Children from about eight years old want a fighter jet that really flies indoors. Toy retailers want it as a gift set that is complete when the box is opened. The product is a radio-controlled quadcopter toy styled as a twin-fin fighter jet. It comes with its remote, a spare battery and a charging lead, all shown in a packing tray.

The aircraft will hit walls and furniture, and no blade tip may touch a flat wall that it flies against. A child must be able to change its battery without tools. The battery charges from a 5 V USB port. The remote takes two AAA cells (IEC 60086-2, R03) behind a cover that needs a tool and keeps its fixing, as toy safety rules ask.

The maker is a plastics toy factory with hand assembly. Its toolroom builds only straight-opening tools for hard plastics, without side actions. Electrical components are bought.

| Target | Value |
|---|---|
| Volume | 100,000 sets a year |
| Aircraft length, span | at most 300 mm, 200 mm |
| Aircraft mass, ready to fly | at most 75 g |
| Whole set with tray | at most 300 g |
| Packed size | at most 360 x 280 x 65 mm |
| Hover on one charge | 0.09 h |
| Supply and hover power | 3.7 V nominal, about 14 W |
| Control range | 40 m |
| Thumb force on any control | 30 N |
| Fall onto a hard floor | 1 m, still flies |
| Blocked rotor | power off within 0.5 s |
| Air temperature | 5 to 35 °C |
| Cost ex works | at most 12 US dollars a set |

# The design

## What the numbers ask for

Hover time and power fix the energy: 14 W x 0.09 h = 1.26 Wh. At 3.7 V that is 340 mAh, so I take a 380 mAh pouch cell, 38 x 17 x 8 mm, and keep a tenth in reserve.

The mass budget is 4 g of wing, 18 g of other mouldings, 13 g of motors, 1.3 g of propellers, 5 g of electronics and 16 g of battery. That is 57.3 g, and I work with 58 g. Each rotor then carries 0.058 x 9.81 / 4 = 0.142 N in hover. At the 75 g limit it would carry 0.184 N.

The other cases are a 30 N thumb on a key, a fall, and a blocked rotor.

## Fitting four rotors into a jet

| Choice | Alternative | Why it loses |
|---|---|---|
| One rotor ahead, one behind, one each side | Two ahead, two behind | With centres at ±35 mm, a 55 mm duct reaches 62.5 mm from the centreline, where the swept leading edge lies at 62 mm. It breaks through. |
| 50 mm propellers | 40 mm | Ideal hover power goes as 1/diameter: 14 x 50/40 = 17.5 W. |
| 50 mm propellers | 60 mm | Ducts of 65 mm, 88 mm apart, leave 23 mm between them, less than the 24.4 mm board. |
| Foam wing | 1.1 mm ABS wing | About 115 cm² x 0.11 cm x 1.05 = 13 g before any nose. Foam wing and nose together are 4 g. |

The rotors stand 59 mm ahead, 53 mm behind and 44 mm to each side. The tips run 2.5 mm inside their ducts, and the blades lie within the wing's 6 mm depth. Only rotor speeds steer the aircraft, so the wing can be guard and decoration.

The long nose would pull the balance forward, so it is foam too. Battery and board sit in the middle.

## Driving a 50 mm propeller

With a thrust coefficient of about 0.17, hover needs √(0.142 / (0.17 x 1.2 x 0.05⁴)) = 334 turns a second, about 20,000 rpm.

Brushless motors would need a three-phase controller each. Gears would add parts and noise. The cost aim settles it: four coreless brushed motors, 7 x 20 mm, each with its propeller pressed on a 1 mm shaft and driven by one MOSFET.

| Each of the four rotors | Value |
|---|---|
| Torque constant at 15,000 rpm/V | 0.64 mN m/A |
| Hover | 1.4 A at 66% duty, 0.88 mN m |
| Motor rating | 1.2 mN m |
| Flat out at 3.7 V | 2.2 A, 1.4 mN m, about 0.23 N |
| Current limit | 3 A, 1.9 mN m |

Thrust is 0.23 / 0.142 = 1.6 times the weight. Full throttle exceeds the motor's continuous rating, so it is for bursts. The motor's own bushes carry the thrust.

## A frame that keeps vibration from the sensors

One polypropylene frame holds motors, board and battery. Each motor is pressed up into a slit cup, 6.9 mm in bore at its top, until it meets a lip, which sets the propeller's height. A soft foot caps each motor's lower end. The feet reach 5.4 mm below the lowest part of the battery.

Each strut has a 5 mm flange over a channel 3.4 mm wide and at least 5 mm deep overall. I estimate that a motor sways on it at 190 to 225 Hz, below the 335 Hz of hover. The rotors pass through that range as they start.

The channel also carries the two 0.7 mm motor leads. About 14 mm from the motor's axis it narrows to about 1.3 mm and pinches them. They end in keyed plugs on the board.

## A battery that a child can change

The module is 56 x 25 x 11.8 mm. It is offered up under the belly and slid 7.3 mm forward onto its plug. Two lugs pass through notches in its sides and then lie under its tail. A hook carries the front, and a tongue in the lid snaps into the hook. A screwed hatch would need a tool, and a loose lead could be plugged in badly.

Hook and lugs are undercuts, and side actions are ruled out. The frame's floor therefore has windows above them, through which the tool forms their upper faces.

## Electronics

The flight board carries controller, inertial sensor, barometer, radio and motor stages. A 31 mm wire serves as quarter-wave aerial and lies in a channel under the foam, clear of metal. Each motor has a current shunt. If one stays at 3 A for 0.2 s, all four stop. A thermistor beside the motor stages is to tell the controller how hot the board is; it isn't in the model yet.

The barometer holds height, so the remote can use push keys where sticks would need potentiometers and gimbals. That also serves the cost. The remote's AAA door has a necked M2 screw that stays in the door.

## Packing

Straight in the box, the 263 mm aircraft with the 92 mm remote behind it takes 355 mm before any tray walls. Side by side they take 272 mm. Neither leaves room for walls within 360 x 280 mm. Turned 45 degrees, the aircraft leaves corners for remote, battery and spare propellers. The charging lead lies under it.

## Pieces, materials and processes

At 100,000 sets a year, moulds and forming tools pay for themselves.

| Pieces | Material | Process and what it asks |
|---|---|---|
| Wing with nose and tail ring | polypropylene foam | steam-moulded beads; webs two beads thick; one slide for the tail opening |
| Frame, propellers | PP | injection moulding; draft, straight pull |
| Spine, fins, fin plates, button | ABS | injection moulding; walls near 1 mm, hollow from below |
| Canopy, nozzle | ABS | injection moulding, sprayed silver |
| Battery halves | ABS | injection moulding; solvent cement |
| Remote shells, door, keys | ABS | injection moulding |
| Feet | TPE | injection moulding |
| Three boards | FR4 | etched, placed, reflowed; leaded parts soldered afterwards |
| Cell contacts | brass C260, nickel plated | stamping; tabs bent after fitting |
| Cell springs | spring steel, nickel plated | coiling |
| Barometer pad, cell tape | foam | die cutting |
| Tray | PS sheet, 0.5 mm | vacuum forming; 3 degrees of draft |

Motors, cells, switches, connectors, lamps, screws, the door's threaded insert, charging lead and bag are bought.

## Assembly and service

1. Press the motors into the frame and push a foot onto each. Fit the board with its battery plug already soldered on, then plug in the motors.
2. Fit lamps, fins, plates, canopy and nozzle to the wing. Lower it over the frame, whose four towers centre it, and plug in the lamps.
3. Lay the spine on its crown, drop in the button, set the airframe on it upside down and drive four screws. They clamp the foam without glue.
4. Press on the propellers with each motor's foot on the bench, then slide in the battery.

A propeller's bore is tight for only 1.6 mm, so a parent can push on a spare. The set includes one of each hand.

## Check against the brief

| Target | Verdict |
|---|---|
| Volume | not shown: every plastic piece is moulded, formed or die cut, but cavities, cycle times and assembly hours for 100,000 sets must be worked out |
| Length, span | met: 263 mm of 300 mm, 180 mm of 200 mm |
| Aircraft mass | met by estimate: 58 g of 75 g; 68 g with denser foam would leave only 9%, so aircraft and set must be weighed |
| Whole set | met by estimate: about 260 g of 300 g, or 270 g with denser foam |
| Packed size | met: 325 x 248 mm at the tray's foot, 56 mm to the fin tips, within 360 x 280 x 65 mm |
| Hover time | to be tested: 0.9 x 0.38 Ah / 3.8 A = 0.09 h at 58 g, with only the reserve as margin |
| Supply, power | met by calculation: 3.7 V x 3.8 A = 14 W |
| Blade tips and walls | met: 2.5 mm inside the ducts |
| Battery change, AAA cover | met: thumb latch; captive screw |
| USB charging | met: the lead takes 5 V |
| Complete set | met: the AAA cells are fitted; both batteries and the charging lead are packed |
| Range | to be tested |
| 30 N thumb | to be tested: the key stems see 12 MPa at most, but switches and boards are unproven |
| Fall | to be tested |
| Blocked rotor | 0.2 s set; to be tested |
| 5 to 35 °C | missed by estimate at 35 °C: 35 + 49 = 84 °C, so an 80 °C cut-out lands the aircraft before 0.09 h, and the board must run cooler; at 5 °C the cell's charge and voltage are to be tested |
| Cost | not costed; brushed direct drive, push keys and tools without side actions serve it, but parts, tools and labour must be added up against 12 dollars |

Still open:

- **Foam density:** with beads at 160 g a litre instead of 45, the aircraft weighs 68 g. Hover power is then (68/58)^1.5 = 1.27 times as high and the hover time is missed. The bead density must be held, and weighed wings must show that it can be.
- **Balance:** I estimate the centre of mass 2.6 mm behind the rotors' centre, against the 3 mm that I allow; a finished aircraft must confirm it.

## A flight board one degree from its limit

Without a cut-out the flight board may end a charge at 84 °C in 35 °C air, and its chips allow 85 °C. This is the first thing to measure. The board lies between the lithium cell and the spine that a child handles, so one degree on an estimate is too little.

The controller must therefore land the aircraft when the thermistor reaches 80 °C, a cut-out that the design still lacks. The 5 °C in hand cover about 2 °C of error in the reading and 5 s of descent, in which the board gains about 49 / 324 x 5 = 0.8 °C. With a rise of 49 °C the board reaches 80 °C in air at 31 °C, or seems to at 29 °C if the thermistor reads 2 °C high, so flights in air above 29 °C may be shorter. To last 0.09 h at 35 °C, the rise must fall to 80 - 2 - 35 = 43 °C, through MOSFETs of lower resistance, more copper in the board or vents in the spine. Before release, tests on chips, cell and spine must show that 80 °C is low enough for all three; if not, the limit comes down, and the board's rise must come down with it.

design.py (build123d, millimetres) builds the pieces and their assembly, and ends with product, the parts list, where each made piece names the folder of its shop programs. Its other words: bodies: what moves as one, the first standing still; joins: how the copies of a body hold; joints: a tree, each at 0 in the pose drawn; loose: taken away before the rest moves; stops: copies that meet at the end of a range; followers: pushed along until they touch; springs: their two ends; cables: drawn only; order: each copy with the way it comes from, and how far; show: about six seconds of the product at work; yearly: how many are made in a year; spec: the ratings, loads, sizes and flows of such a product; turn: leaves its place by turning; drives: what moves each axis; balances: it walks, flies, swims or balances; tolerances: datums, sizes and fits that matter, by piece. Part 1 of 3:

FILE: design.py
"""Jet-styled toy quadcopter with its remote and spare battery, lying in the packing tray."""
import functools
import math

from build123d import *


DRAFT = math.tan(math.radians(1))
RIB_DRAFT = math.tan(math.radians(0.55))
BASE = (Align.CENTER, Align.CENTER, Align.MIN)
TOP = (Align.CENTER, Align.CENTER, Align.MAX)
SIDES = (1, -1)
LEAD_IN = 0.8

# ---- Aircraft: x forward, y left, z = 0 under the wing, origin between the wing rotors.
# Outlines are corners (x, y, radius); a half outline runs from front to rear.
ROTORS = {"front": (59, 0), "left": (0, 44), "rear": (-53, 0), "right": (0, -44)}
HANDS = {"front": -1, "left": 1, "rear": -1, "right": 1}  # 1 is anticlockwise from above
BLADE_ANGLES = {"front": 82, "left": 128, "rear": 37, "right": 31}
DUCT_R = 27.5
WING_T = 6
WING_PARTING = 2
WING_HALF = [(102, 11, 0), (79.5, 33, 3), (56, 38.5, 3), (10, 90, 6), (-22, 90, 6), (-33, 78, 10), (-44, 43, 8),
             (-56, 43, 8), (-72, 60, 4), (-90, 60, 4), (-97, 38, 4), (-85, 23.5, 3), (-89.5, 10, 0)]
LINE_W, LINE_DEPTH = 0.8, 0.6
PANEL_LINES = [[(-28.5, 38.5), (-38, 38.5), (-37.5, 46), (-27.5, 80), (-23.5, 84.5), (1, 84.5), (45, 37.5)],
               [(-30.5, 48), (-21, 79.5), (-7, 79.5), (-2, 74.5)],
               [(-61, 36.5), (-79, 55), (-76, 57), (-56, 36.5)], [(-66, 36.5), (-81, 52), (-87, 52), (-91, 39), (-82, 30)], [(-83, 26.5), (-68, 26.5)],
               [(37, 20), (32, 26), (39.5, 33)], [(26, 21), (22.5, 25)], [(29, 34.5), (44, 34.5)], [(79, 20.2), (81, 22.2)],
               [(-14, 87.8), (-12, 86)], [(-8.5, 87.8), (-6.5, 86)], [(-3, 87.8), (-1, 86)]]
SHOULDER_HATCH, NOSE_HATCH, HATCH_SIZE = (44, 28.5), 134, 5
NOSE_CHEVRON = [(134.5, 6), (140.5, 0), (134.5, -6)]
# Nose sections: x, half width, top, bottom
NOSE = [(79, 13.6, 14, -6), (93, 14.2, 14.6, -6), (107, 14.4, 14.6, -6), (121, 13.8, 13.6, -5.6), (135, 12.2, 11.6, -4.6),
        (147, 9.8, 9.2, -3.2), (156, 6.9, 6.8, -1.6), (161.5, 3.7, 4.9, -0.1), (164, 1, 3.3, 0.9)]
NOSE_LAND, NOSE_BLEND, NOSE_BLEND_Z = 1.2, 4, 11
RING_X, RING_D, RING_BORE = -90, 25, 12.6
NOZZLE_L, NOZZLE_ROOT_D, NOZZLE_EXIT_D, PETALS = 9, 23.5, 20, 12
WALL = 1.1  # of the aircraft's mouldings
CANOPY_SEAT = 10.5
CANOPY = [(91, 0), (91.8, 4.8), (94.4, 8.8), (99, 10.4), (106, 10.5), (113, 10), (119.5, 8.9), (123.8, 6.6), (126.2, 3.4), (127, 0)]  # x, radius
CANOPY_PEGS, PEG_D, PEG_DEPTH = (100, 118), 2, 5
FIN_Y, FIN_ROOT, FIN_TIP, FIN_ROOT_T, FIN_TIP_T = 32, (-77, -44), (-73, -59), 5.8, 2.8
FIN_H = 22
FIN_WALL, KEEL_FRONT, KEEL_DEPTH, KEEL_PLUG = 0.95, -66, WING_T - WALL, 3.5
FIN_PLATE = [(-63, 2.5, 1), (-70, 6.5, 2), (-82, 6.5, 2)]
WELL_HALF, WELL_RIM = 13, 4.2  # the opening in the foam for the board; its webs are two beads thick
LAMP_AT, LAMP_ANGLE, LAMP_SIZE, LAMP_SEAT = (36, 31), 53, (24, 4, 1.2), 1.6
AERIAL_AT, AERIAL_ANGLE, AERIAL_RUN, AERIAL_D = (-14.8, -10.6), 227, 28, 0.8  # a quarter-wave whisker, 31 long

SPINE_X, SPINE_FOOT, SPINE_CROWN, SPINE_LINES = (-29.5, 35.5), 16.3, (11.8, 8.8), [(-14.5, 15), (13, 15)]
SPINE_TOP = 14
BUTTON_X, BUTTON_D = 3.5, 7.6
KEY_PLAY, KEY_TRAVEL = 0.2, 1.3  # long-travel switches take up the 0.3 by which boss, board and stem may stray
TOWERS = [(x, y) for x in (-19.9, 25.9) for y in (9.5, -9.5)]
TOWER_TOP, TOWER_D, TOWER_BORE = 6.5, 5.8, 3.6
SPIGOT_L, SPIGOT_PLAY = 1.2, 0.1  # the spine's bosses stand in sockets on the towers
SMALL_SCREW, SMALL_PILOT, SMALL_CLEAR, SMALL_BOSS = 1.7, 1.35, 1.9, 3.6

MOTOR_D, MOTOR_L, SHAFT_D, SHAFT_L = 7, 20, 1, 6  # 720 coreless motor
WINDING_R, WINDING_Z, AIR_GAP = (2.5, 3), (-2.5, -14.8, -16), 0.2
CUP_D, CUP_BORE, CUP_BEAD, CUP_L, LEAD_SLIT = 9.6, 6.9, 6.8, 11, 1.6  # the slit cup springs round the 7 mm can of a 720 motor
STRUT_W = 5
# Deep but narrow under its flange, a strut lets its motor sway at 190 to 225 Hz, well below the 335 Hz of hover, and so keeps unbalance from the board
STRUT_H, STRUT_ROOT_H, STRUT_WEB, KNEE_L, KNEE_H = 5, 6.5, 0.9, 7, 11
MOTOR_LEAD_D, LEAD_GRIP = 0.7, 1.35
BITE_X, BITE_Y, BITE_H = ((-26, -20.2), (-17.6, -10), (9, 19)), 15, 1  # ribs that sink into the foam under the spine's foot; the aerial lies between two
FOOT_GRIP, FOOT_ROOM = 4.8, 2.6
HUB_D = 4.6
HUB_Z, HUB_BORE, HUB_BAND, BLADE_Z = (0.8, 6.8), 0.94, 0.03, 4  # off a ground core pin; pressed on the motor's 1 mm shaft
HUB_GRIP, HUB_GUIDE = 1.6, 1.02  # only the end of the bore is tight, so a thumb pushes a propeller on
# Blade sections: radius, chord, pitch angle, thickness
BLADE = [(1.2, 2.8, 22, 1.5), (4, 3.6, 24, 1.3), (7.5, 6.4, 24, 1.1), (11, 8.3, 21, 1), (15, 9, 18, 1),
         (19, 8.4, 15, 0.9), (22, 6.8, 13, 0.9), (24, 4.6, 12, 0.9), (25, 2, 12, 0.8)]
BLADE_EDGE = 0.6

# Battery module: latch end at +x, z = 0 on the face toward the aircraft.
PACK_L, PACK_W = 56, 25
PACK_H, PACK_SEAM = 11.8, 5.5
NOTCH_X, NOTCH_L, NOTCH_DEPTH = -19, 6.5, 2.2
HEAD_X, HEAD_Y, HEAD_RISE = 20.5, 6.8, 0.3
VENT_D, VENT_X, VENT_PITCH, VENT_Y, VENT_STAGGER, VENTS = 1.8, 6, 6.3, 3.7, 1.5, 5
LATCH_W, BARB_X = 7, (23.6, 25.3)
# The ABS tongue frees its barb at about 3 N and 0.8% of strain, and meets its stop at 1.1%
LATCH_ROOT, LATCH_SLIT, BARB_H, LATCH_STOP = 8.5, 0.6, 0.8, 0.85
THUMB_RIBS, PACK_DIMPLES = (16.2, 18.2, 20.2), [(19, 9), (19, -9), (14, 0), (-25, 0)]
THUMB_RIB_T, THUMB_RIB_H = 0.9, 2.4  # they stand clear of the bay's hook even when pressed
PILOT_SIZE, PILOT_DEPTH, PILOT_PLAY = 1.4, 1.8, 0.05  # a pilot in each corner of the lid
CELL_X, CELL_SIZE, TAPE_SIZE, TAPE_T = -7.2, (38, 17, 8), (30, 12), 0.5  # 801738 pouch cell; at its widest, 17.5, it clears the notches by 0.4 a side
GUARD_X, GUARD_SIZE, GUARD_Z = 20, (12.6, 21.6, 0.8), 1.8  # protection board
GUARD_POSTS = [(25.2, 7), (25.2, -7)]
GUARD_PADS = {"plus": (-4.5, 4), "minus": (-4.5, -4)}
SOCKET_SIZE, PIN_PITCH, PIN_D, PIN_L = (6, 9, 2.8), 2.5, 1.2, 4.5
POLES = {"plus": PIN_PITCH, "thermistor": 0, "minus": -PIN_PITCH}
SOCKET_KEY = 0.9  # a rebate along one edge takes the key of the charger's plug
PIN_Z = GUARD_Z + GUARD_SIZE[2] + SOCKET_SIZE[2] / 2

# The bay under the frame
BAY_X, BAY_TOP, BAY_PLAY, BAY_SLIDE = -1, -STRUT_H - 0.2, 0.2, 7.3
BAY_BOTTOM = BAY_TOP - PACK_H
BAY_FRONT, BAY_REAR, BAY_HALF = BAY_X + PACK_L / 2 + BAY_PLAY, BAY_X - PACK_L / 2, PACK_W / 2 + BAY_PLAY
BAY_WALL, BAY_WALL_DEPTH, HOOK_HALF, HOOK_T, BULKHEAD_T = 1.9, 9.5, 6, 1.5, 1.5
LUG_X, LUG_T, LEG_FRONT, GUSSETS = (-28.6, -24.8), 2, -19, (-27.6, -23.2)
PLUG_LEG, PLUG_BARB, PLUG_PLAY, PLUG_LIP = (0.7, 5), 0.55, 0.1, 2
PLUG_SIZE = (2.5, 2 * (HOOK_HALF - PLUG_PLAY), 9.9)
PLUG_X = BAY_FRONT + WALL
BULKHEAD_X = PLUG_X + PLUG_SIZE[0]
HOOK_X = BAY_FRONT - BAY_SLIDE + 0.6

# Flight board
BOARD_HALF = [(22.4, 8.4, 0.8), (18.6, 8.4, 1), (18.6, 12.2, 0.8), (2.4, 12.2, 0.8), (2.4, 8.6, 1), (-2.4, 8.6, 1), (-2.4, 12.2, 0.8), (-16.4, 12.2, 1)]  # notched for the leads
BOARD_Z, BOARD_T = 4.5, 0.8
BOARD_SCREWS = [(-13.4, 9.3), (12, -4.4)]
# Sockets: x, y, and the way in which the leads leave
MOTOR_SOCKETS = {"front": (18.8, 0, 0), "left": (6.9, 9.3, 180), "rear": (-13, 0, 180), "right": (6.9, -9.3, 180)}
LAMP_SOCKETS = {side: (13.5, side * 9.3, 0) for side in SIDES}
LEAD_SOCKET, LEAD_PLUG, LEAD_PITCH, LEAD_Z = (-2, 2.5, 4.2, 1.55), (-1.2, 2, 3, 0.35), 1.2, 0.95  # Pico-EZmate, two poles: from, to, width, and the socket's top or the plug's foot
PLUG_NIP = 0.02  # a side, by which each small plug is tight in its socket
RISERS = {"front": 24.6, "left": 10.3, "rear": 18.8, "right": 10.3}  # how far from the middle each motor's leads come up
BOARD_POSTS = [(-13.4, -6.4), *[(x, y) for x, y, _ in MOTOR_SOCKETS.values()], *[(17.2, y) for _, y, _ in LAMP_SOCKETS.values()]]
BUTTON_POST_D, BUTTON_RIB_H = 2.4, 2.5  # the post under the power switch takes the thumb's force
SUPPLY_PADS = {"plus": (20.4, -4.4), "minus": (20.4, 4.4)}  # the module lies lid down, so its plus pole is on the right
VOLTS, MOTOR_LIMIT = 3.7, 3  # the cell, and the amperes to which the board holds each motor
BAROMETER, BARO_PAD = (11.5, 3.2), (6, 6, 3)
SWITCH_SQUARE, SWITCH_BODY, SWITCH_PLUNGER, SWITCH_H = 6, 3.5, 3.5, 5  # 6 x 6 tactile switch

# ---- Remote: z = 0 at the seam, grips toward +y. Half outlines run from the front edge to the rear edge.
REMOTE_RIM = [(0, -41), (20, -41), (38, -41.5), (52, -37), (62, -26), (68.5, -9), (73.5, 11), (76, 30), (73.5, 44), (64, 50.5), (51, 47), (38, 43.5), (20, 43.3), (0, 43.3)]
REMOTE_FACE = [(0, -36), (19, -36.2), (36, -36.6), (48, -33.5), (57, -24), (60, -10), (57.8, 5), (53.5, 18), (50, 28), (46, 34.5), (41, 38.3), (33, 40), (18, 39.8), (0, 39.5)]
REMOTE_BACK = [(0, -34), (19, -34), (36, -34), (47, -30), (55, -21), (60, -7), (64, 11), (66, 27), (65, 37), (59, 41.5), (49, 39.5), (37, 37), (19, 36.8), (0, 36.8)]
FACE_H, BACK_H, SHELL = 14, 17, 2
SHELL_CURVE = [(0, 0, 1), (0.3, 0.08, 0.98), (0.58, 0.28, 0.88), (0.82, 0.6, 0.65), (1, 1, 0.35)]  # height, way to the flat, slope of the wall
LIP_H, SKIRT, LIP_PLAY = 1.2, 0.9, 0.2
PAD_X, PAD_Y, PAD_R, DISH_R, DISH_DEPTH = 36.5, -13, 19.3, 22.3, 1.2
PAD_RIM_R, PAD_RIM_H = 17.7, 0.4
ARROW_KEY = [(3.5, 0, 1), (9.8, -6, 1.5), (16.3, -6, 2.2), (16.3, 6, 2.2), (9.8, 6, 1.5)]
PETAL_KEY = [(2.6, 0, 1.6), (13.6, -10, 3.4), (17.3, 0, 14), (13.6, 10, 3.4)]
KEY_R, POWER_KEY_Y, POWER_KEY_D, LAMP_Y = 10.5, 4, 11.6, -13
KEY_RISE, KEY_WALL, KEY_FLANGE = 3, 1.2, 0.8  # pressed at its edge, a key still stands above the pad's rim
BROW_Y, BROW_R, BROW_DEPTH = -18.5, 29, 0.5
BAND, BAND_DEPTH = [(28, 42, 0), (19.5, 29, 8), (19.5, -24, 0)], 0.25
GRIP_SEAM = [(50, 41), (51, 31), (56.5, 15)]
GRIP_DOTS = ((57.5, 18), (68, 44), 12)
RADIO_HALF = [(52, 19, 4), (52, -29, 8), (21, -29, 1), (19, -25.5, 1)]
RADIO_Z, RADIO_T = 3.4, 1.6
RADIO_SCREWS = [(15, -21), (-15, -21), (47, 9), (-47, 9), (0, 15.5)]
BUZZER, SOUND_HOLES = (14, -7), (3.6, 6)
PH_AT, PH_PITCH, PH_SOCKET, PH_PLUG = (37, 9), 2, (5.9, 4.5, 6), (4.9, 3.3, 8)  # JST PH, two poles, under the board; the plug's last size is the mated height
SHELL_SCREWS = [(42, 27), (-42, 27), (14, -30), (-14, -30)]
SCREW, PILOT, CLEAR, BOSS_D, HEAD_BORE, SEAT_T = 2.2, 1.75, 2.5, 4.8, 4.8, 1.5
# Compartment for two IEC R03 (AAA) cells
AAA_D, AAA_L, AAA_PITCH, AAA_Y, BOX_WALL = 10.3, 44.3, 11, 17, 1.5
SPRING_D, SPRING_WIRE, SPRING_FITTED, SPRING_FREE = 4, 0.4, 5, 9  # the end coil bears within the minus pole of an IEC 60086-2 R03 cell, 4.3 across at least
CONTACT_T, CONTACT_W, CONTACT_H, CONTACT_TAB = 0.4, 9.4, 10, (3.2, 5.5)
TAB_PLAY, TAB_BEND, TAB_R = 0.2, 70, 0.4
EYE_Y, EYE_D, DOOR_GROOVES = 4, 1, (18, 20.5, 23)
BOX_HALF = ((AAA_L + SPRING_FITTED) / 2 + CONTACT_T, AAA_PITCH)
DOOR_X, DOOR_HALF, DOOR_T, DOOR_SCREW_X, TOE_HALF = (-31, 36.5), 13.5, 1.5, 31.5, 4
DOOR_SEAT, DOOR_CUP_D, DOOR_CUP_H, DOOR_BOSS_H = DOOR_T - BACK_H, 7.4, 2, 6.5
# The door's M2 screw is captive: once driven through the door's small hole, only its neck lies there, and it backs right out of the insert
DOOR_THREAD, DOOR_SCREW_L, DOOR_NECK, DOOR_HOLE, DOOR_CLEAR = 2, 8, (1.45, 4.7), 1.6, 2.5
INSERT_D, INSERT_L, INSERT_BOSS = 3, 3, 6
INSERT_TOP = DOOR_SEAT + DOOR_CUP_H + DOOR_BOSS_H
BOX_ROOF = DOOR_SEAT + AAA_D + 0.4
AAA_Z = BOX_ROOF - AAA_D / 2

# ---- Tray
TRAY_SIZE, TRAY_H, TRAY_WALL, TRAY_DRAFT, TRAY_EDGE = (244, 321), 38, 0.5, math.tan(math.radians(3)), 1.2
FLUTE_PITCH, FLUTES, FLUTE_W, FLUTE_DEPTH = 32.5, (5, 8), 6, 1.3
AIRCRAFT_AT, HEADING, WING_FLOOR = (-4.4, 41.3), -45, 28
WING_POCKET = [(168, 0, 5), (158, 9.8, 20), (132, 16.3, 80), (103, 19.5, 4), (84, 38, 5), (58, 44, 4), (11, 95.5, 10), (-26, 95.5, 10), (-38, 81, 12),
               (-46.5, 47.5, 5), (-57, 47.5, 5), (-73, 65, 7), (-93, 65, 7), (-102.5, 39, 6), (-90.5, 23, 4), (-93.5, 15, 2.5), (-105, 15, 4)]
NOSE_POCKET, NOSE_FLOOR = [(164, 0, 3), (156, 7.6, 18), (132, 13.9, 78), (103, 16.8, 20), (79, 16.8, 3), (76, 11.5, 3), (50, 11.5, 3)], 21
MOTOR_POCKET, MOTOR_FLOOR = [(67.5, 9, 5), (0, 55, 8), (-64, 0, 6)], 2.5
RING_POCKET, RING_FLOOR = (-102.5, -73, 12.8), 16.5
WING_NUB = [(59, 39.3, 2), (77, 35.2, 2), (81, 46, 2), (60, 50, 2)]
REMOTE_AT, REMOTE_FLOOR = (-35.7, -106), 6
REMOTE_POCKET = [(0, -45.5, 0), (59, -47, 24), (72, -9, 60), (81.5, 36, 22), (67, 57, 13), (40, 46, 25), (0, 46, 0)]
REMOTE_NUB = [(-86, 13, 2), (-80, -9, 2), (-71.5, -2, 3), (-75.5, 13, 3)]
PACK_POCKETS = [(81, -136, 0, 36, 49), (81, -100.5, 0, 50, 49), (96.5, 65, 90, 36, 38)]  # x, y, turn, reach of the finger scoops either way
PACK_POCKET, PACK_FLOOR, SCOOP_R, NUB_L = (61, 30), 24, 12.3, 18
FLOOR_GAIN, FLOOR_LOSS = 0.09, 0.25  # the sheet stays thicker under remote and batteries, and draws thinner under the motors
BAG_SIZE, BAG_FILM = (57, 24, 7), 0.1
COIL_R, LEAD_D, CHARGER_BODY, CHARGER_PLUG = 30, 2.6, (24, 15, 7), (10, 11, 5)  # the charging lead under the aircraft
USB_A = (12, 12, 4.5)  # shell of a USB type A plug


def both(half):
    """The whole outline of a half that lies at y >= 0."""
    return half + [(p[0], -p[1], *p[2:]) for p in half[::-1] if p[1]]


def across(half):
    """The whole outline of a half that lies at x >= 0."""
    return half + [(-p[0], *p[1:]) for p in half[::-1] if p[0]]


def rect(x0, x1, y0, y1, r=0):
    (x0, x1), (y0, y1) = sorted((x0, x1)), sorted((y0, y1))
    return [(x0, y0, r), (x1, y0, r), (x1, y1, r), (x0, y1, r)]


def outline(corners, z=0, grow=0):
    """A face at height z with rounded corners, its sides moved outward by grow."""
    points = [Vector(c[0], c[1], z) for c in corners]
    way = math.copysign(1, sum(a.cross(b).Z for a, b in zip(points, points[1:] + points[:1])))
    arcs = []
    for k, p in enumerate(points):
        a, b = (p - points[k - 1]).normalized(), (points[(k + 1) % len(points)] - p).normalized()
        turn = math.atan2(a.cross(b).Z, a.dot(b))
        if abs(turn) < 1e-6:
            continue
        p = p + Vector(a.Y + b.Y, -a.X - b.X) * (way * grow / (1 + a.dot(b)))
        r = corners[k][2] and max(corners[k][2] + math.copysign(1, turn * way) * grow, 0.2)
        reach = r * math.tan(abs(turn) / 2)
        arcs.append((p - a * reach, p + (b - a).normalized() * (r / math.cos(turn / 2) - r), p + b * reach) if r else (p,))
    edges = []
    for arc, after in zip(arcs, arcs[1:] + arcs[:1]):
        edges += [Edge.make_three_point_arc(*arc)] if len(arc) > 1 else []
        edges.append(Edge.make_line(arc[-1], after[0]))
    return Face(Wire(edges))


def levels(corners, *heights, at=Location()):
    """Sections for a ruled loft: the outline at each (z, grow)."""
    return [outline(corners, z, grow).moved(at) for z, grow in heights]


def drafted(corners, root, tip, slope=DRAFT, grow=0):
    """Sections for a wall or pocket that narrows from the height root to the height tip."""
    return levels(corners, (root, grow), (tip, grow - slope * abs(tip - root)))


def disc(at, z, d):
    return Face(Wire.make_circle(d / 2, Plane((*at, z))))


def post(at, root, tip, d, slope=RIB_DRAFT):
    """Sections for a boss or a cored hole of diameter d at its tip."""
    return [disc(at, root, d + 2 * slope * abs(tip - root)), disc(at, tip, d)]


def line_face(points, z, width=LINE_W):
    """A narrow face along an open line."""
    points = [Vector(*p, z) for p in points]
    ways = [(b - a).normalized() for a, b in zip(points, points[1:])]
    sides = [Vector(-a.Y - b.Y, a.X + b.X) * (width / 2 / (1 + a.dot(b))) for a, b in zip(ways[:1] + ways, ways + ways[-1:])]
    return Face(Wire.make_polygon([p + s for p, s in zip(points, sides)] + [p - s for p, s in zip(points, sides)][::-1]))


def inward(rotor):
    """The place of a rotor, with +x along its strut toward the fuselage."""
    x, y = ROTORS[rotor]
    return Location((x, y, 0), (0, 0, math.degrees(math.atan2(-y, -x))))


def socket_place(x, y, turn):
    return Location((x, y, BOARD_Z + BOARD_T), (0, 0, turn))


def aerial_place():
    return Location((*AERIAL_AT, 0), (0, 0, AERIAL_ANGLE))


def lamp_place(side):
    return Location((LAMP_AT[0], side * LAMP_AT[1], 0), (0, 0, side * LAMP_ANGLE))


# ---------------------------------------------------------------- aircraft
def nose_section(x, half, top, bottom):
    """Crown and belly meet at a narrow chine."""
    curve = [(1, 0), (0.87, 0.52), (0.5, 0.89), (0, 1), (-0.5, 0.89), (-0.87, 0.52), (-1, 0)]
    high, low = WING_PARTING + NOSE_LAND / 2, WING_PARTING - NOSE_LAND / 2
    crown = [(x, half * u, high + (top - high) * v) for u, v in curve]
    belly = [(x, -half * u, low + (bottom - low) * v) for u, v in curve]
    steps = list(range(len(curve)))
    return Face(Wire([Edge.make_spline(crown, parameters=steps), Edge.make_line(crown[-1], belly[0]),
                      Edge.make_spline(belly, parameters=steps), Edge.make_line(belly[-1], crown[0])]))


def canopy_curve(inset, z=0):
    """The canopy's side line; it stands square to the axis at both ends."""
    ends = {0: inset, len(CANOPY) - 1: -inset}
    points = [Vector(x, r, z) for x, r in CANOPY]
    moved = [p + Vector(ends[k], 0) if k in ends else p + (points[k + 1] - points[k - 1]).normalized().cross(Vector(0, 0, inset)) for k, p in enumerate(points)]
    return Edge.make_spline(moved, tangents=[(0, 1, 0), (0, -1, 0)], scale=False)


def canopy_dome(inset):
    curve = canopy_curve(inset)
    half = Face(Wire([curve, Edge.make_line(curve @ 1, curve @ 0)])).rotate(Axis.X, -90)
    return Solid.revolve(half, 360, Axis.X).moved(Location((0, 0, CANOPY_SEAT - 0.5)))


def tail_bore(length):
    """Sections of the opening through the tail ring, which a slide forms."""
    end = RING_X - NOZZLE_L
    return [Face(Wire.make_circle(RING_BORE / 2 - (x - end) * DRAFT, Plane((x, 0, WING_PARTING), z_dir=(1, 0, 0)))) for x in (end - length, ROTORS["rear"][0] - DUCT_R + 2)]


@functools.cache
def make_wing():
    """Wing, tailplanes, nose and tail ring in one moulding of expanded polypropylene."""
    with BuildPart() as nose:
        loft([nose_section(*row) for row in NOSE])
    with BuildPart() as hatch:
        with BuildSketch(Plane.XY.offset(WING_T)):
            with Locations((NOSE_HATCH, 0)):
                Rectangle(HATCH_SIZE + LINE_W, HATCH_SIZE + LINE_W, rotation=45)
                Rectangle(HATCH_SIZE - LINE_W, HATCH_SIZE - LINE_W, rotation=45, mode=Mode.SUBTRACT)
        extrude(amount=10)
        extrude(line_face(NOSE_CHEVRON, WING_T), 10, dir=(0, 0, 1))
        add(nose.part.moved(Location((0, 0, -LINE_DEPTH))), mode=Mode.SUBTRACT)
    with BuildPart() as well:  # it grips the frame's four towers
        extrude(outline(rect(TOWERS[0][0] - 4, TOWERS[-1][0] + 4, -WELL_HALF, WELL_HALF), -1), WING_T + 2, dir=(0, 0, 1))
        with Locations(*ROTORS.values()):
            Cylinder(DUCT_R + WELL_RIM, 4 * WING_T, mode=Mode.SUBTRACT)
    with BuildPart() as wing:
        loft(levels(both(WING_HALF), (0, -1), (WING_PARTING - 1, 0), (WING_PARTING + 1.2, 0), (WING_T, -1.6)), ruled=True)
        for side in SIDES:
            for line in PANEL_LINES:
                extrude(line_face([(x, side * y) for x, y in line], WING_T - LINE_DEPTH), 1, dir=(0, 0, 1), mode=Mode.SUBTRACT)
        with BuildSketch(Plane.XY.offset(WING_T)):
            with Locations([(SHOULDER_HATCH[0], side * SHOULDER_HATCH[1]) for side in SIDES]):
                Rectangle(HATCH_SIZE, HATCH_SIZE, rotation=45)
                Rectangle(HATCH_SIZE - 2 * LINE_W, HATCH_SIZE - 2 * LINE_W, rotation=45, mode=Mode.SUBTRACT)
        extrude(amount=-LINE_DEPTH, mode=Mode.SUBTRACT)
        add(nose.part)
        add(hatch.part, mode=Mode.SUBTRACT)
        # tail ring, with the stub that carries the nozzle
        stub, taper = NOZZLE_ROOT_D / 2 - WALL - 0.05, (NOZZLE_ROOT_D - NOZZLE_EXIT_D) / 2 / NOZZLE_L
        with BuildSketch(Plane.XZ):
            Polygon(*[(x, WING_PARTING + r) for x, r in [(RING_X - 6, 0), (RING_X + 15, 0), (RING_X + 15, RING_D / 2), (RING_X + 1, RING_D / 2), (RING_X, RING_D / 2 - 0.5),
                                                         (RING_X, stub), (RING_X - 6, stub - 6 * taper)]], align=None)
        revolve(axis=Axis((0, 0, WING_PARTING), (1, 0, 0)))
        loft(tail_bore(1), ruled=True, mode=Mode.SUBTRACT)
        for at in ROTORS.values():
            loft([Face(Wire.make_circle(DUCT_R + 1.5 * DRAFT * abs(z - WING_PARTING), Plane((*at, z)))) for z in (-15, WING_PARTING - 0.5, 20)], ruled=True, mode=Mode.SUBTRACT)
        with BuildSketch(Plane.XZ):  # the nose is blended into the front duct
            with Locations((ROTORS["front"][0] + DUCT_R + NOSE_BLEND, NOSE_BLEND_Z)):
                Rectangle(NOSE_BLEND + 1, NOSE_BLEND + 1, align=(Align.MAX, Align.MIN))
                Circle(NOSE_BLEND, mode=Mode.SUBTRACT)
        revolve(axis=Axis((*ROTORS["front"], 0), (0, 0, 1)), mode=Mode.SUBTRACT)
        add(well.part, mode=Mode.SUBTRACT)
        # seat and peg holes of the canopy, slots and recesses of the fins, channels of the lamps and the aerial
        curve = canopy_curve(-0.15, CANOPY_SEAT)
        extrude(Face(Wire([curve, curve.mirror(Plane.XZ)])), 10, dir=(0, 0, 1), mode=Mode.SUBTRACT)
        with Locations([(x, 0, CANOPY_SEAT) for x in CANOPY_PEGS]):
            Cylinder(PEG_D / 2 + 0.05, PEG_DEPTH + 0.5, align=TOP, mode=Mode.SUBTRACT)
        for side in SIDES:
            fin = Pos(0, side * FIN_Y)
            loft(levels(keel_outline(), (0, 0.05), (WING_T, 0.05), at=fin), ruled=True, mode=Mode.SUBTRACT)
            loft(levels(both(FIN_PLATE), (-1, 0.3), (WALL, 0.2), at=fin), ruled=True, mode=Mode.SUBTRACT)
            channel = rect(-LAMP_SIZE[0] - 1, LAMP_SIZE[0] / 2 + 0.5, -LAMP_SIZE[1] / 2 - 0.5, LAMP_SIZE[1] / 2 + 0.5, 1)
            loft(levels(channel, (-1, 0.1), (LAMP_SEAT, 0), at=lamp_place(side)), ruled=True, mode=Mode.SUBTRACT)
        loft(levels(rect(0, AERIAL_RUN + 2, -1.3, 1.3, 1), (-1, 0.5), (LAMP_SEAT, 0), at=aerial_place()), ruled=True, mode=Mode.SUBTRACT)
    return wing.part


def make_canopy():
    with BuildPart() as room:
        add(canopy_dome(WALL))
        for x in CANOPY_PEGS:
            loft(post((x, 0), CANOPY_SEAT + 12, CANOPY_SEAT - 1, PEG_D + 0.2), ruled=True, mode=Mode.SUBTRACT)
    with BuildPart() as canopy:
        add(canopy_dome(0))
        split(bisect_by=Plane.XY.offset(CANOPY_SEAT))
        add(room.part, mode=Mode.SUBTRACT)
        with Locations([(x, 0, CANOPY_SEAT) for x in CANOPY_PEGS]):
            Cylinder(PEG_D / 2, PEG_DEPTH, align=TOP)
    return canopy.part


def fin_section(z, inset=0):
    f = z / FIN_H
    half = (FIN_ROOT_T + f * (FIN_TIP_T - FIN_ROOT_T)) / 2 - inset
    rear, front = (a + f * (b - a) for a, b in zip(FIN_ROOT, FIN_TIP))
    return outline(rect(rear + inset, front - 1.25 * inset, -half, half, 0.9 - 0.6 * inset), z)


def keel_outline():
    return rect(FIN_ROOT[0], KEEL_FRONT, -FIN_ROOT_T / 2, FIN_ROOT_T / 2, 0.9)


def keel_room():
    rear, front, half, r = FIN_ROOT[0] + FIN_WALL, KEEL_FRONT - FIN_WALL, FIN_ROOT_T / 2 - FIN_WALL, 0.9 - 0.6 * FIN_WALL
    return both([(front, half, 0), (rear, half, r)])


def make_fin():
    """Hollow from below; behind a cross rib its walls run on through the foam as a keel."""
    with BuildPart() as room:
        loft([fin_section(z, FIN_WALL) for z in (0, FIN_H - 1.4)], ruled=True)
        with BuildSketch(Plane.XZ):
            with Locations((KEEL_FRONT - FIN_WALL / 2, 0)):
                Polygon(*across([(FIN_WALL / 2, 0), (FIN_WALL / 2 + FIN_H * RIB_DRAFT, FIN_H)]), align=None)
        extrude(amount=FIN_ROOT_T, both=True, mode=Mode.SUBTRACT)
    with BuildPart() as keel:
        loft(levels(keel_outline(), (0, 0), (0.6 - KEEL_DEPTH, -KEEL_DEPTH * RIB_DRAFT), (-KEEL_DEPTH, -0.35)), ruled=True)
        loft(drafted(keel_room(), 0, -KEEL_DEPTH, -RIB_DRAFT), ruled=True, mode=Mode.SUBTRACT)
    with BuildPart() as fin:
        loft([fin_section(z) for z in (0, FIN_H)], ruled=True)
        fillet(fin.edges().group_by(Axis.Z)[-1], 0.7)
        add(room.part, mode=Mode.SUBTRACT)
        add(keel.part)
    return fin.part


def make_fin_plate():
    """Lies flush under the wing; its plug is cemented into the keel, so that the foam is shut in between plate and fin."""
    top = WALL + KEEL_PLUG
    with BuildPart() as plate:
        loft(drafted(both(FIN_PLATE), 0, WALL), ruled=True)
        loft(levels(keel_room(), (WALL, 0.02), (top - 0.4, -0.02), (top, -0.3)), ruled=True)
        loft(drafted(keel_room(), 0, top - FIN_WALL, grow=0.05 - FIN_WALL), ruled=True, mode=Mode.SUBTRACT)
    return plate.part


def make_nozzle():
    """Axis along z, its root on z = 0."""
    root, mouth = NOZZLE_ROOT_D / 2, NOZZLE_EXIT_D / 2
    with BuildPart() as nozzle:
        with BuildSketch(Plane.XZ):
            Polygon((root - WALL, 0), (root + 0.2, 0), (mouth + 0.2, NOZZLE_L), (mouth - 2.2, NOZZLE_L), (mouth - 2.2, NOZZLE_L - WALL),
                    (mouth - WALL + (root - mouth) * WALL / NOZZLE_L, NOZZLE_L - WALL), align=None)
            fillet(vertices().group_by(Axis.Y)[1].sort_by(Axis.X)[-1], 0.4)
        revolve(axis=Axis.Z)
        with BuildPart(mode=Mode.PRIVATE) as seam:
            with BuildSketch(Plane.XZ):
                Polygon((root - 0.05, 0), (root + 1, 0), (root + 1, NOZZLE_L), (mouth - 0.05, NOZZLE_L), align=None)
            extrude(amount=LINE_W / 2, both=True)
        with PolarLocations(0, PETALS, start_angle=180 / PETALS):
            add(seam.part, mode=Mode.SUBTRACT)
    return nozzle.part


def spine_form(inset):
    """The spine's skin, or its room at inset."""
    with BuildPart() as form:
        for x, crown in zip((SPINE_X[0] + inset, SPINE_X[1] - inset), SPINE_CROWN):
            with BuildSketch(Plane.YZ.offset(x)):
                low = WING_T - inset
                Polygon(*across([(SPINE_FOOT - inset, low), (SPINE_FOOT - inset - 0.05, WING_T + 1.2 - 0.4 * inset), (crown - 0.45 * inset, SPINE_TOP - inset)]), align=None)
                fillet(vertices().group_by(Axis.Y)[-1], 2.5 - inset)
        loft(ruled=True)
        for rotor in ("front", "rear"):
            loft(post(ROTORS[rotor], SPINE_TOP + 1, WING_T - 2, 2 * (DUCT_R + 0.1 + inset), 1.5 * DRAFT), ruled=True, mode=Mode.SUBTRACT)
    return form.part


def make_spine():
    with BuildPart() as room:
        add(spine_form(WALL))
        for at in TOWERS:
            loft([*post(at, SPINE_TOP, TOWER_TOP + 0.5, SMALL_BOSS), disc(at, TOWER_TOP, SMALL_BOSS - 0.8)], ruled=True, mode=Mode.SUBTRACT)
    with BuildPart() as spine:
        add(spine_form(0))
        add(room.part, mode=Mode.SUBTRACT)
        for at in TOWERS:
            loft([disc(at, TOWER_TOP, SMALL_SCREW + 0.1), *post(at, TOWER_TOP + 0.3, SPINE_TOP - 2, SMALL_PILOT - 0.05)], ruled=True, mode=Mode.SUBTRACT)
        bore, roof = BUTTON_D + 2 * KEY_PLAY, SPINE_TOP - WALL
        loft([disc((BUTTON_X, 0), z, d) for z, d in ((roof - 0.5, bore + 1.2), (roof + 0.5, bore), (SPINE_TOP + 1, bore))], ruled=True, mode=Mode.SUBTRACT)
        with BuildPart(mode=Mode.SUBTRACT):  # panel lines across crown and flanks
            for x, half in SPINE_LINES:
                extrude(line_face([(x, -half), (x, half)], WING_T + 2), SPINE_TOP, dir=(0, 0, 1))
            add(spine_form(0).moved(Location((0, 0, -0.2))), mode=Mode.SUBTRACT)
    return spine.part


def round_key(d, flange_top, top, stem_end):
    """A hollow round key with a flange under its panel and a stem down to its switch."""
    r, low = d / 2, flange_top - 1
    with BuildPart() as key:
        with BuildSketch(Plane.XZ):
            Polygon((0, stem_end), (0.9, stem_end), (1, top - KEY_WALL), (r - KEY_WALL - 0.05, top - KEY_WALL), (r - KEY_WALL + 0.05, low), (r + KEY_FLANGE, low),
                    (r + KEY_FLANGE, flange_top), (r, flange_top), (r - 0.04, top - 0.4), (r - 0.44, top), (r / 2 + 0.3, top), (r / 2, top - 0.2), (r / 2 - 0.3, top), (0, top), align=None)
            fillet([v for v in vertices() if abs(v.Y - (top - KEY_WALL)) < 0.01], 0.4)
        revolve(axis=Axis.Z)
    return key.part


def make_button():
    return round_key(BUTTON_D, SPINE_TOP - WALL, SPINE_TOP + KEY_TRAVEL, BOARD_Z + BOARD_T + SWITCH_H)


def frame_windows():
    """Sections of the openings over the bay's hook and lugs, through which the mould forms them."""
    hook = drafted(rect(HOOK_X, BULKHEAD_X, -HOOK_HALF, HOOK_HALF), BAY_BOTTOM, 1, -RIB_DRAFT)
    lugs = [drafted(rect(BAY_REAR - 1, LUG_X[1] + 0.1, side * (BAY_HALF - NOTCH_DEPTH - 0.6), side * (BAY_HALF + 0.15)), BAY_BOTTOM, 1, -RIB_DRAFT) for side in SIDES]
    return [hook, *lugs]


def strut_section(rotor, along, height):
    """A rounded flange over a narrow channel."""
    half, web = STRUT_W / 2, LEAD_SLIT / 2 + STRUT_WEB
    place = Plane(inward(rotor) * Pos(along, 0, 0))
    upright = Plane(place.origin, x_dir=place.y_dir, z_dir=place.x_dir)
    with BuildSketch(upright, mode=Mode.PRIVATE) as section:
        Polygon(*across([(web - (height - WALL) * RIB_DRAFT, -height), (web, -WALL), (half, -WALL), (half, 0)]), align=None)
        fillet(vertices().group_by(Axis.Y)[-1], 0.95)
    return section.sketch.face()


def strut_depths(rotor):
    """How deep a strut is, at distances from its motor."""
    length = math.hypot(*ROTORS[rotor])
    if rotor == "front":  # the hook's window cuts through this strut, so its webs run down the bulkhead as a knee
        free = length - BULKHEAD_X - BULKHEAD_T
        root = [(free - KNEE_L, STRUT_ROOT_H), (free + 0.5, KNEE_H), (free + BULKHEAD_T, KNEE_H), (length - HOOK_X - 1, STRUT_H)]
    elif rotor == "rear":  # the battery is offered up under this one
        root = []
    else:
        free = length - BAY_HALF - BAY_WALL
        root = [(free + 0.3, STRUT_ROOT_H), (free + 1, STRUT_H)]
    return [(0, STRUT_H), *root, (length, STRUT_H)]


def channel(rotor, start, end, half=LEAD_SLIT / 2):
    """Sections of a groove under a strut, open downward."""
    return levels(rect(start, end, -half, half), (-WALL, -0.04), (BAY_BOTTOM - 2, 0.15), at=inward(rotor))


def bay_wall(side, x0, x1, bottom):
    """Sections of a side wall of the bay, with a lead-in at its lower edge."""
    return [outline(rect(x0, x1, side * (BAY_HALF + lead), side * (BAY_HALF + BAY_WALL)), z, (z + WALL) * RIB_DRAFT)
            for z, lead in ((-WALL, 0), (bottom + LEAD_IN, 0), (bottom, LEAD_IN))]


@functools.cache
def make_frame():
    """Floor, battery bay, and four motor cups on struts that run on under the floor and meet in the middle."""
    outer, lowest, front = BAY_HALF + BAY_WALL, BAY_BOTTOM - HOOK_T, BULKHEAD_X + BULKHEAD_T
    rear, leg_end = ROTORS["rear"][0] + DUCT_R - 0.2, BAY_BOTTOM - LUG_T
    with BuildPart() as frame:
        floor = both([(front, SPINE_FOOT, 2), (BAY_REAR, SPINE_FOOT, 0.5), (BAY_REAR, BAY_HALF, 0), (rear, BAY_HALF, 0)])
        extrude(outline(floor, -WALL), WALL, dir=(0, 0, 1))
        for side in SIDES:
            loft(bay_wall(side, LEG_FRONT - 1, front, -BAY_WALL_DEPTH), ruled=True)
            # a leg with two gussets carries each lug, which passes the module's notch and then lies under its tail
            loft(bay_wall(side, BAY_REAR, LEG_FRONT, leg_end), ruled=True)
            for x in GUSSETS:
                loft([outline(rect(x - t, x + t, side * (outer - 0.8), side * y), z) for z, t, y in ((-WALL, 0.7, SPINE_FOOT), (BAY_BOTTOM, 0.5, outer + 0.1))], ruled=True)
            loft([outline(rect(LUG_X[0] + lead, LUG_X[1] - lead, side * (BAY_HALF - NOTCH_DEPTH + lead), side * (outer - 0.5)), z)
                  for z, lead in ((BAY_BOTTOM, 0), (leg_end + LEAD_IN, 0), (leg_end, LEAD_IN))], ruled=True)
            for x0, x1 in BITE_X:
                loft(levels(rect(x0, x1, side * (BITE_Y - 0.7), side * (BITE_Y + 0.7)), (0, 0), (BITE_H, -0.25)), ruled=True)
        loft(drafted(rect(GUSSETS[1] - WALL / 2, GUSSETS[1] + WALL / 2, -outer + 0.5, outer - 0.5), -WALL, -STRUT_H, RIB_DRAFT), ruled=True)  # ties the legs
        loft(drafted(rect(BULKHEAD_X, front, -BAY_HALF - 1.2, BAY_HALF + 1.2), -WALL, -BAY_WALL_DEPTH, RIB_DRAFT), ruled=True)
        loft(drafted(rect(BAY_FRONT, front, -HOOK_HALF - BULKHEAD_T, HOOK_HALF + BULKHEAD_T), -WALL, lowest, RIB_DRAFT), ruled=True)
        with BuildSketch(Plane.XZ):
            Polygon((HOOK_X, BAY_BOTTOM), (HOOK_X, lowest + LEAD_IN), (HOOK_X + LEAD_IN, lowest), (BAY_FRONT + 1, lowest), (BAY_FRONT + 1, BAY_BOTTOM), align=None)
        extrude(amount=HOOK_HALF, both=True)
        for rotor, (x, y) in ROTORS.items():
            length, place = math.hypot(x, y), Plane(inward(rotor))
            loft([strut_section(rotor, *at) for at in strut_depths(rotor)], ruled=True)
            side_view, upright = Plane(place.origin, x_dir=place.x_dir, z_dir=-place.y_dir), Axis(place.origin, (0, 0, 1))
            with BuildSketch(side_view):
                Polygon((0, 0), (0, -CUP_L), (CUP_D / 2 - CUP_L * DRAFT, -CUP_L), (CUP_D / 2, -WALL), (CUP_D / 2 - 0.6, 0), align=None)
            revolve(axis=upright)
            # the leads' channel slits the cup, and narrows halfway across the duct to pinch them
            grip, end = DUCT_R / 2, length - LEAD_SLIT / 2 - STRUT_WEB
            runs = [(0, grip - 0.6), (grip + 0.6, end)]
            if rotor == "front":
                runs[1:] = [(grip + 0.6, length - BULKHEAD_X + 0.3), (length - HOOK_X + 1.5, end)]
            for run in runs:
                loft(channel(rotor, *run), ruled=True, mode=Mode.SUBTRACT)
            loft(channel(rotor, grip - 1, grip + 1, LEAD_GRIP / 2), ruled=True, mode=Mode.SUBTRACT)
            if rotor != "front":  # the motor's plug passes this slot on edge
                along, half = length - RISERS[rotor], LEAD_SLIT / 2 - 0.04
                extrude(outline(rect(along - 2.1, along + 2.1, -half, half, 0.4), -WALL).moved(inward(rotor)), WALL, dir=(0, 0, 1), mode=Mode.SUBTRACT)
            with Locations((x, y, -WALL)):
                Cylinder(1.8, WALL, align=BASE, mode=Mode.SUBTRACT)
            # thrust and landings push the can against the lip; the top of the bore and a bead at its mouth, which strips off the core, grip it
            r = CUP_BORE / 2
            with BuildSketch(side_view):
                Polygon((0, -WALL), (0, -CUP_L), (r + 0.3, -CUP_L), (CUP_BEAD / 2, 0.7 - CUP_L), (r + (CUP_L - 2 - WALL) * DRAFT, 2 - CUP_L), (r, -WALL), align=None)
            revolve(axis=upright, mode=Mode.SUBTRACT)
        middle = LEAD_SLIT / 2
        loft(drafted(rect(-middle, middle, -middle, middle), -STRUT_H, -WALL), ruled=True, mode=Mode.SUBTRACT)
        for sections in frame_windows():
            loft(sections, ruled=True, mode=Mode.SUBTRACT)
        # under the knee the front channel widens, so that the mould's blade has a stout root
        loft([outline(rect(BULKHEAD_X - 0.3, front + 1, -half, half), z) for z, half in ((-KNEE_H - 0.5, 1.5), (lowest - 1, 1.7))], ruled=True, mode=Mode.SUBTRACT)
        # lips that hold the plug, windows for its latches, and the window for the module's barb
        lip = PLUG_X - PLUG_PLAY
        for side in SIDES:
            loft(drafted(rect(BAY_FRONT, lip, side * (HOOK_HALF - PLUG_LIP), side * (HOOK_HALF + 0.5)), BAY_BOTTOM, BAY_BOTTOM + PLUG_SIZE[2] - 1, RIB_DRAFT), ruled=True)
            extrude(outline(rect(lip, BULKHEAD_X, side * (HOOK_HALF - 1.4), side * HOOK_HALF), lowest), HOOK_T, dir=(0, 0, 1), mode=Mode.SUBTRACT)
        extrude(outline(rect(BAY_X + BARB_X[0] - 0.3, BAY_X + BARB_X[1] + 0.3, -LATCH_W / 2 - 0.4, LATCH_W / 2 + 0.4, 0.4), lowest), HOOK_T, dir=(0, 0, 1), mode=Mode.SUBTRACT)
        top, socket = TOWER_TOP + SPIGOT_L, SMALL_BOSS + 2 * SPIGOT_PLAY
        for at in TOWERS:
            loft([*post(at, 0, top - 0.6, TOWER_D - 0.1), disc(at, top, TOWER_D - 0.3)], ruled=True)
            loft(post(at, -WALL, TOWER_TOP - WALL, TOWER_BORE), ruled=True, mode=Mode.SUBTRACT)
            loft([disc(at, top, socket + 0.5), *post(at, top - 0.4, TOWER_TOP, socket)], ruled=True, mode=Mode.SUBTRACT)
            with Locations((*at, TOWER_TOP)):
                Hole(SMALL_CLEAR / 2, WALL)
        # the board lies on two screw bosses, on posts under its sockets, and on a ribbed post under the power switch
        for at in BOARD_SCREWS:
            loft(post(at, 0, BOARD_Z, SMALL_BOSS, DRAFT), ruled=True)
            loft([disc(at, BOARD_Z, SMALL_SCREW + 0.1), *post(at, BOARD_Z - 0.3, -WALL, SMALL_PILOT - 0.05)], ruled=True, mode=Mode.SUBTRACT)
        for at in BOARD_POSTS:
            loft(post(at, 0, BOARD_Z, 1.8), ruled=True)
        loft(post((BUTTON_X, 0), 0, BOARD_Z, BUTTON_POST_D), ruled=True)
        loft(drafted(rect(BUTTON_X - WALL / 2, BUTTON_X + WALL / 2, 1 - WELL_HALF, WELL_HALF - 1), 0, BUTTON_RIB_H), ruled=True)
    return frame.part


def make_foot():
    """A soft cap, stretched over the motor's lower end; the leads turn upward in its nose. z = 0 at the can's end."""
    r, outer = MOTOR_D / 2 - 0.2, CUP_D / 2 - 0.3
    with BuildPart() as foot:
        with BuildSketch(Plane.XZ):
            Polygon((0, FOOT_GRIP), (0, -FOOT_ROOM - WALL), (outer - 1.2, -FOOT_ROOM - WALL), (outer - 0.15, -FOOT_ROOM), (outer, FOOT_GRIP), align=None)
        revolve(axis=Axis.Z)
        nose = LEAD_SLIT / 2 + WALL
        loft(drafted(rect(0, CUP_D / 2 + 1, -nose, nose, 1.2), FOOT_GRIP, -FOOT_ROOM - WALL), ruled=True)
        with BuildSketch(Plane.XZ):
            Polygon((0, -FOOT_ROOM), (0, FOOT_GRIP), (r + 0.4, FOOT_GRIP), (r, FOOT_GRIP - 0.5), (r, 0), (r - 0.5, 0), (r - 0.6, -FOOT_ROOM), align=None)
        revolve(axis=Axis.Z, mode=Mode.SUBTRACT)
        loft(foot_groove(), ruled=True, mode=Mode.SUBTRACT)
    return foot.part


def foot_groove(grow=0):
    return drafted(rect(0, CUP_D / 2 - 0.2, -LEAD_SLIT / 2, LEAD_SLIT / 2, 0.3), -FOOT_ROOM, FOOT_GRIP + 1, -DRAFT, grow)


def blade_section(r, chord, angle, thick, hand):
    """A cambered section with narrow edges; the leading edge stands higher."""
    rise = hand * math.tan(math.radians(angle))
    at = lambda y, up: (r, y, BLADE_Z + rise * y + up)
    half, edge = chord / 2, BLADE_EDGE / 2
    return Face(Wire([Edge.make_spline([at(-half, edge), at(0, thick - edge + 0.05), at(half, edge)], parameters=[0, 1, 2]), Edge.make_line(at(half, edge), at(half, -edge)),
                      Edge.make_spline([at(half, -edge), at(0, 0.05 - edge), at(-half, -edge)], parameters=[0, 1, 2]), Edge.make_line(at(-half, -edge), at(-half, edge))]))


def propeller(hand):
    low, high = HUB_Z
    with BuildPart() as blade:
        loft([blade_section(*row, hand) for row in BLADE])
    with BuildPart() as prop:
        with BuildSketch(Plane.YZ):
            Polygon((0, low), (HUB_D / 2 - 0.5, low), (HUB_D / 2, BLADE_Z - 1.2), (HUB_D / 2, BLADE_Z + 1.7), (HUB_D / 2 - 0.7, high), (0, high), align=None)
        revolve(axis=Axis.Z)
        with PolarLocations(0, 2):
            add(blade.part)
        with Locations((0, 0, low)):
            Cylinder(HUB_BORE / 2, SHAFT_L - WALL - low, align=BASE, mode=Mode.SUBTRACT)
            Cylinder(HUB_GUIDE / 2, SHAFT_L - WALL - low - HUB_GRIP, align=BASE, mode=Mode.SUBTRACT)
            Cone(HUB_GUIDE / 2 + 0.3, HUB_GUIDE / 2, 0.3, align=BASE, mode=Mode.SUBTRACT)
    return prop.part


def make_propeller_a():
    return propeller(-1)


def make_propeller_b():
    return propeller(1)


def winding(gap):
    """Half the section of the bell-shaped winding, with a gap round it."""
    (inner, outer), (mouth, floor, back) = WINDING_R, WINDING_Z
    return [(0, floor + gap), (inner - gap, floor + gap), (inner - gap, mouth + gap), (outer + gap, mouth + gap), (outer + gap, back - gap), (0, back - gap)]


def make_motor_can():
    """z = 0 at the front face."""
    with BuildPart() as can:
        Cylinder(MOTOR_D / 2, MOTOR_L, align=TOP)
        chamfer(can.edges().filter_by(GeomType.CIRCLE), 0.3)
        Cylinder(1.4, 0.6, align=BASE)
        with Locations((0, 0, 0.6)):
            Hole(SHAFT_D / 2 + 0.02, MOTOR_L - 1)
        # the gap round the fixed magnet, in which the winding turns
        with BuildSketch(Plane.XZ):
            Polygon(*winding(AIR_GAP), align=None)
        revolve(axis=Axis.Z, mode=Mode.SUBTRACT)
    return can.part


def make_motor_shaft():
    with BuildPart() as shaft:
        with Locations((0, 0, SHAFT_L)):
            Cylinder(SHAFT_D / 2, SHAFT_L + MOTOR_L - 1.7, align=TOP)
        # the self-supporting winding on its commutator disc
        with BuildSketch(Plane.XZ):
            Polygon(*winding(0), align=None)
        revolve(axis=Axis.Z)
    return shaft.part


def make_flight_board():
    with BuildPart() as board:
        extrude(outline(both(BOARD_HALF)), BOARD_T, dir=(0, 0, 1))
        with Locations(BOARD_SCREWS):
            Hole(SMALL_CLEAR / 2)
    return board.part


def make_barometer_pad():
    """Open foam; its adhesive is a ring at the rim, clear of the sensor's hole."""
    with BuildPart() as pad:
        with BuildSketch():
            RectangleRounded(*BARO_PAD[:2], 0.5)
        extrude(amount=BARO_PAD[2])
    return pad.part


def make_lamp_strip():
    length, width, height = LAMP_SIZE
    with BuildPart() as strip:
        Box(length, width, 0.4, align=TOP)
        with GridLocations(length / 3, 0, 3, 1):
            Box(3.2, 2.8, height, align=TOP)
    return strip.part

def make_plug():
    """Two-pin plug with a latch at each side; x = 0 at the face with the pins, z = 0 at its foot."""
    (thick, high), y, catch = PLUG_LEG, PLUG_SIZE[1] / 2, -HOOK_T - PLUG_PLAY
    with BuildPart() as plug:
        with BuildSketch(Plane.YZ):
            Polygon(*across([(y - 2 * thick, 0), (y - 2 * thick, high), (y - thick, high), (y - thick, catch - 1.2), (y - 0.2, catch - 1.2),
                             (y + PLUG_BARB, catch - 0.2), (y + PLUG_BARB, catch), (y, catch), (y, PLUG_SIZE[2])]), align=None)
        extrude(amount=PLUG_SIZE[0])
        with BuildSketch(Plane.YZ):
            with Locations([(POLES[pole], BAY_TOP - PIN_Z - BAY_BOTTOM) for pole in SUPPLY_PADS]):
                Circle(PIN_D / 2)
        extrude(amount=-PIN_L - WALL)
        chamfer(plug.edges().group_by(Axis.X)[0], 0.2)
    return plug.part


def lead_plug_outline():
    """Its two front corners are cut off, so that it fits one way only."""
    back, front, width, _ = LEAD_PLUG
    return both([(front, width / 2 - 0.4, 0), (front - 0.5, width / 2, 0), (back, width / 2, 0)])


def make_lead_socket():
    """The plug is pressed in from above; its leads leave toward +x."""
    (back, front, width, top), foot = LEAD_SOCKET, LEAD_PLUG[3]
    with BuildPart() as socket:
        extrude(outline(rect(back, front, -width / 2, width / 2)), top, dir=(0, 0, 1))
        loft(levels(lead_plug_outline(), (foot, -PLUG_NIP), (top - 0.3, -PLUG_NIP), (top, 0.2)), ruled=True, mode=Mode.SUBTRACT)
        extrude(outline(rect(0, front, -1, 1), LEAD_Z - 0.4), top, dir=(0, 0, 1), mode=Mode.SUBTRACT)
    return socket.part


def make_lead_plug():
    with BuildPart() as plug:
        extrude(outline(lead_plug_outline(), LEAD_PLUG[3]), LEAD_SOCKET[3] - LEAD_PLUG[3], dir=(0, 0, 1))
    return plug.part


def make_switch():
    with BuildPart() as body:
        Box(SWITCH_SQUARE, SWITCH_SQUARE, SWITCH_BODY, align=BASE)
        with Locations((0, 0, SWITCH_BODY)):
            Hole(SWITCH_PLUNGER / 2 + 0.05, 0.5 + KEY_TRAVEL)
    return body.part


def make_switch_plunger():
    with BuildPart() as plunger:
        with Locations((0, 0, SWITCH_H)):
            Cylinder(SWITCH_PLUNGER / 2, SWITCH_H - SWITCH_BODY + 0.5, align=TOP)
    return plunger.part


def pan_screw(d, shank):
    """z = 0 under its head; shank: the corners (radius, z) from the tip up."""
    head, high = 1.9 * d, 0.83 * d
    with BuildPart() as screw:
        with BuildSketch(Plane.XZ):
            Polygon((0, shank[0][1]), *shank, (head / 2, 0), (head / 2, 0.58 * high), (0.34 * head, high), (0, high), align=None)
        revolve(axis=Axis.Z)
        with Locations((0, 0, high)):
            for turn in (0, 90):
                Box(0.55 * head, 0.12 * head, 0.5 * high, rotation=(0, 0, turn), align=TOP, mode=Mode.SUBTRACT)
    return screw.part


def tapping_screw(d, length):
    return pan_screw(d, [(0.1 * d, -length), (d / 2, 0.8 * d - length), (d / 2, 0)])


# ---------------------------------------------------------------- battery module
def pack_outline():
    x, y, a, b = PACK_L / 2, PACK_W / 2, NOTCH_X + NOTCH_L / 2, NOTCH_X - NOTCH_L / 2
    notch = [(a, y, 0), (a, y - NOTCH_DEPTH, 0), (b, y - NOTCH_DEPTH, 0), (b, y, 0)]
    return both([(x, y, 1.4), *notch, (-x, y, 1.4)])


def pack_half(outside, inside, edge):
    """An open tub from the seam to the height outside, with its outer edge chamfered all round."""
    with BuildPart() as room:
        loft(drafted(pack_outline(), PACK_SEAM, inside, RIB_DRAFT, -WALL), ruled=True)
        fillet(room.edges().filter_by_position(Axis.Z, inside - 0.01, inside + 0.01), 0.2)
    with BuildPart() as tub:
        sides = drafted(pack_outline(), PACK_SEAM, outside - math.copysign(edge, outside - PACK_SEAM), RIB_DRAFT)
        loft([*sides, outline(pack_outline(), outside, -edge)], ruled=True)
        add(room.part, mode=Mode.SUBTRACT)
    return tub.part


def make_pack_base():
    """Its wide chamfer leads the module into the bay, and the lugs into its notches."""
    with BuildPart() as base:
        add(pack_half(0, WALL, LEAD_IN))
        # ribs under the board, the stop between board and cell, and the socket's notch
        x0 = GUARD_X - GUARD_SIZE[0] / 2
        for y in (0, *[y for _, y in GUARD_POSTS]):
            extrude(outline(rect(x0 - 0.5, PACK_L / 2 - 0.9, y - 0.6, y + 0.6), WALL), GUARD_Z - WALL, dir=(0, 0, 1))
        extrude(outline(rect(x0 - 1.4, x0 - 0.2, -5, 5), WALL), 2.5, dir=(0, 0, 1))
        extrude(outline(rect(PACK_L / 2 - 2, PACK_L / 2 + 1, -SOCKET_SIZE[1] / 2 - 0.1, SOCKET_SIZE[1] / 2 + 0.1), GUARD_Z + GUARD_SIZE[2] - 0.1), 5, dir=(0, 0, 1), mode=Mode.SUBTRACT)
    return base.part
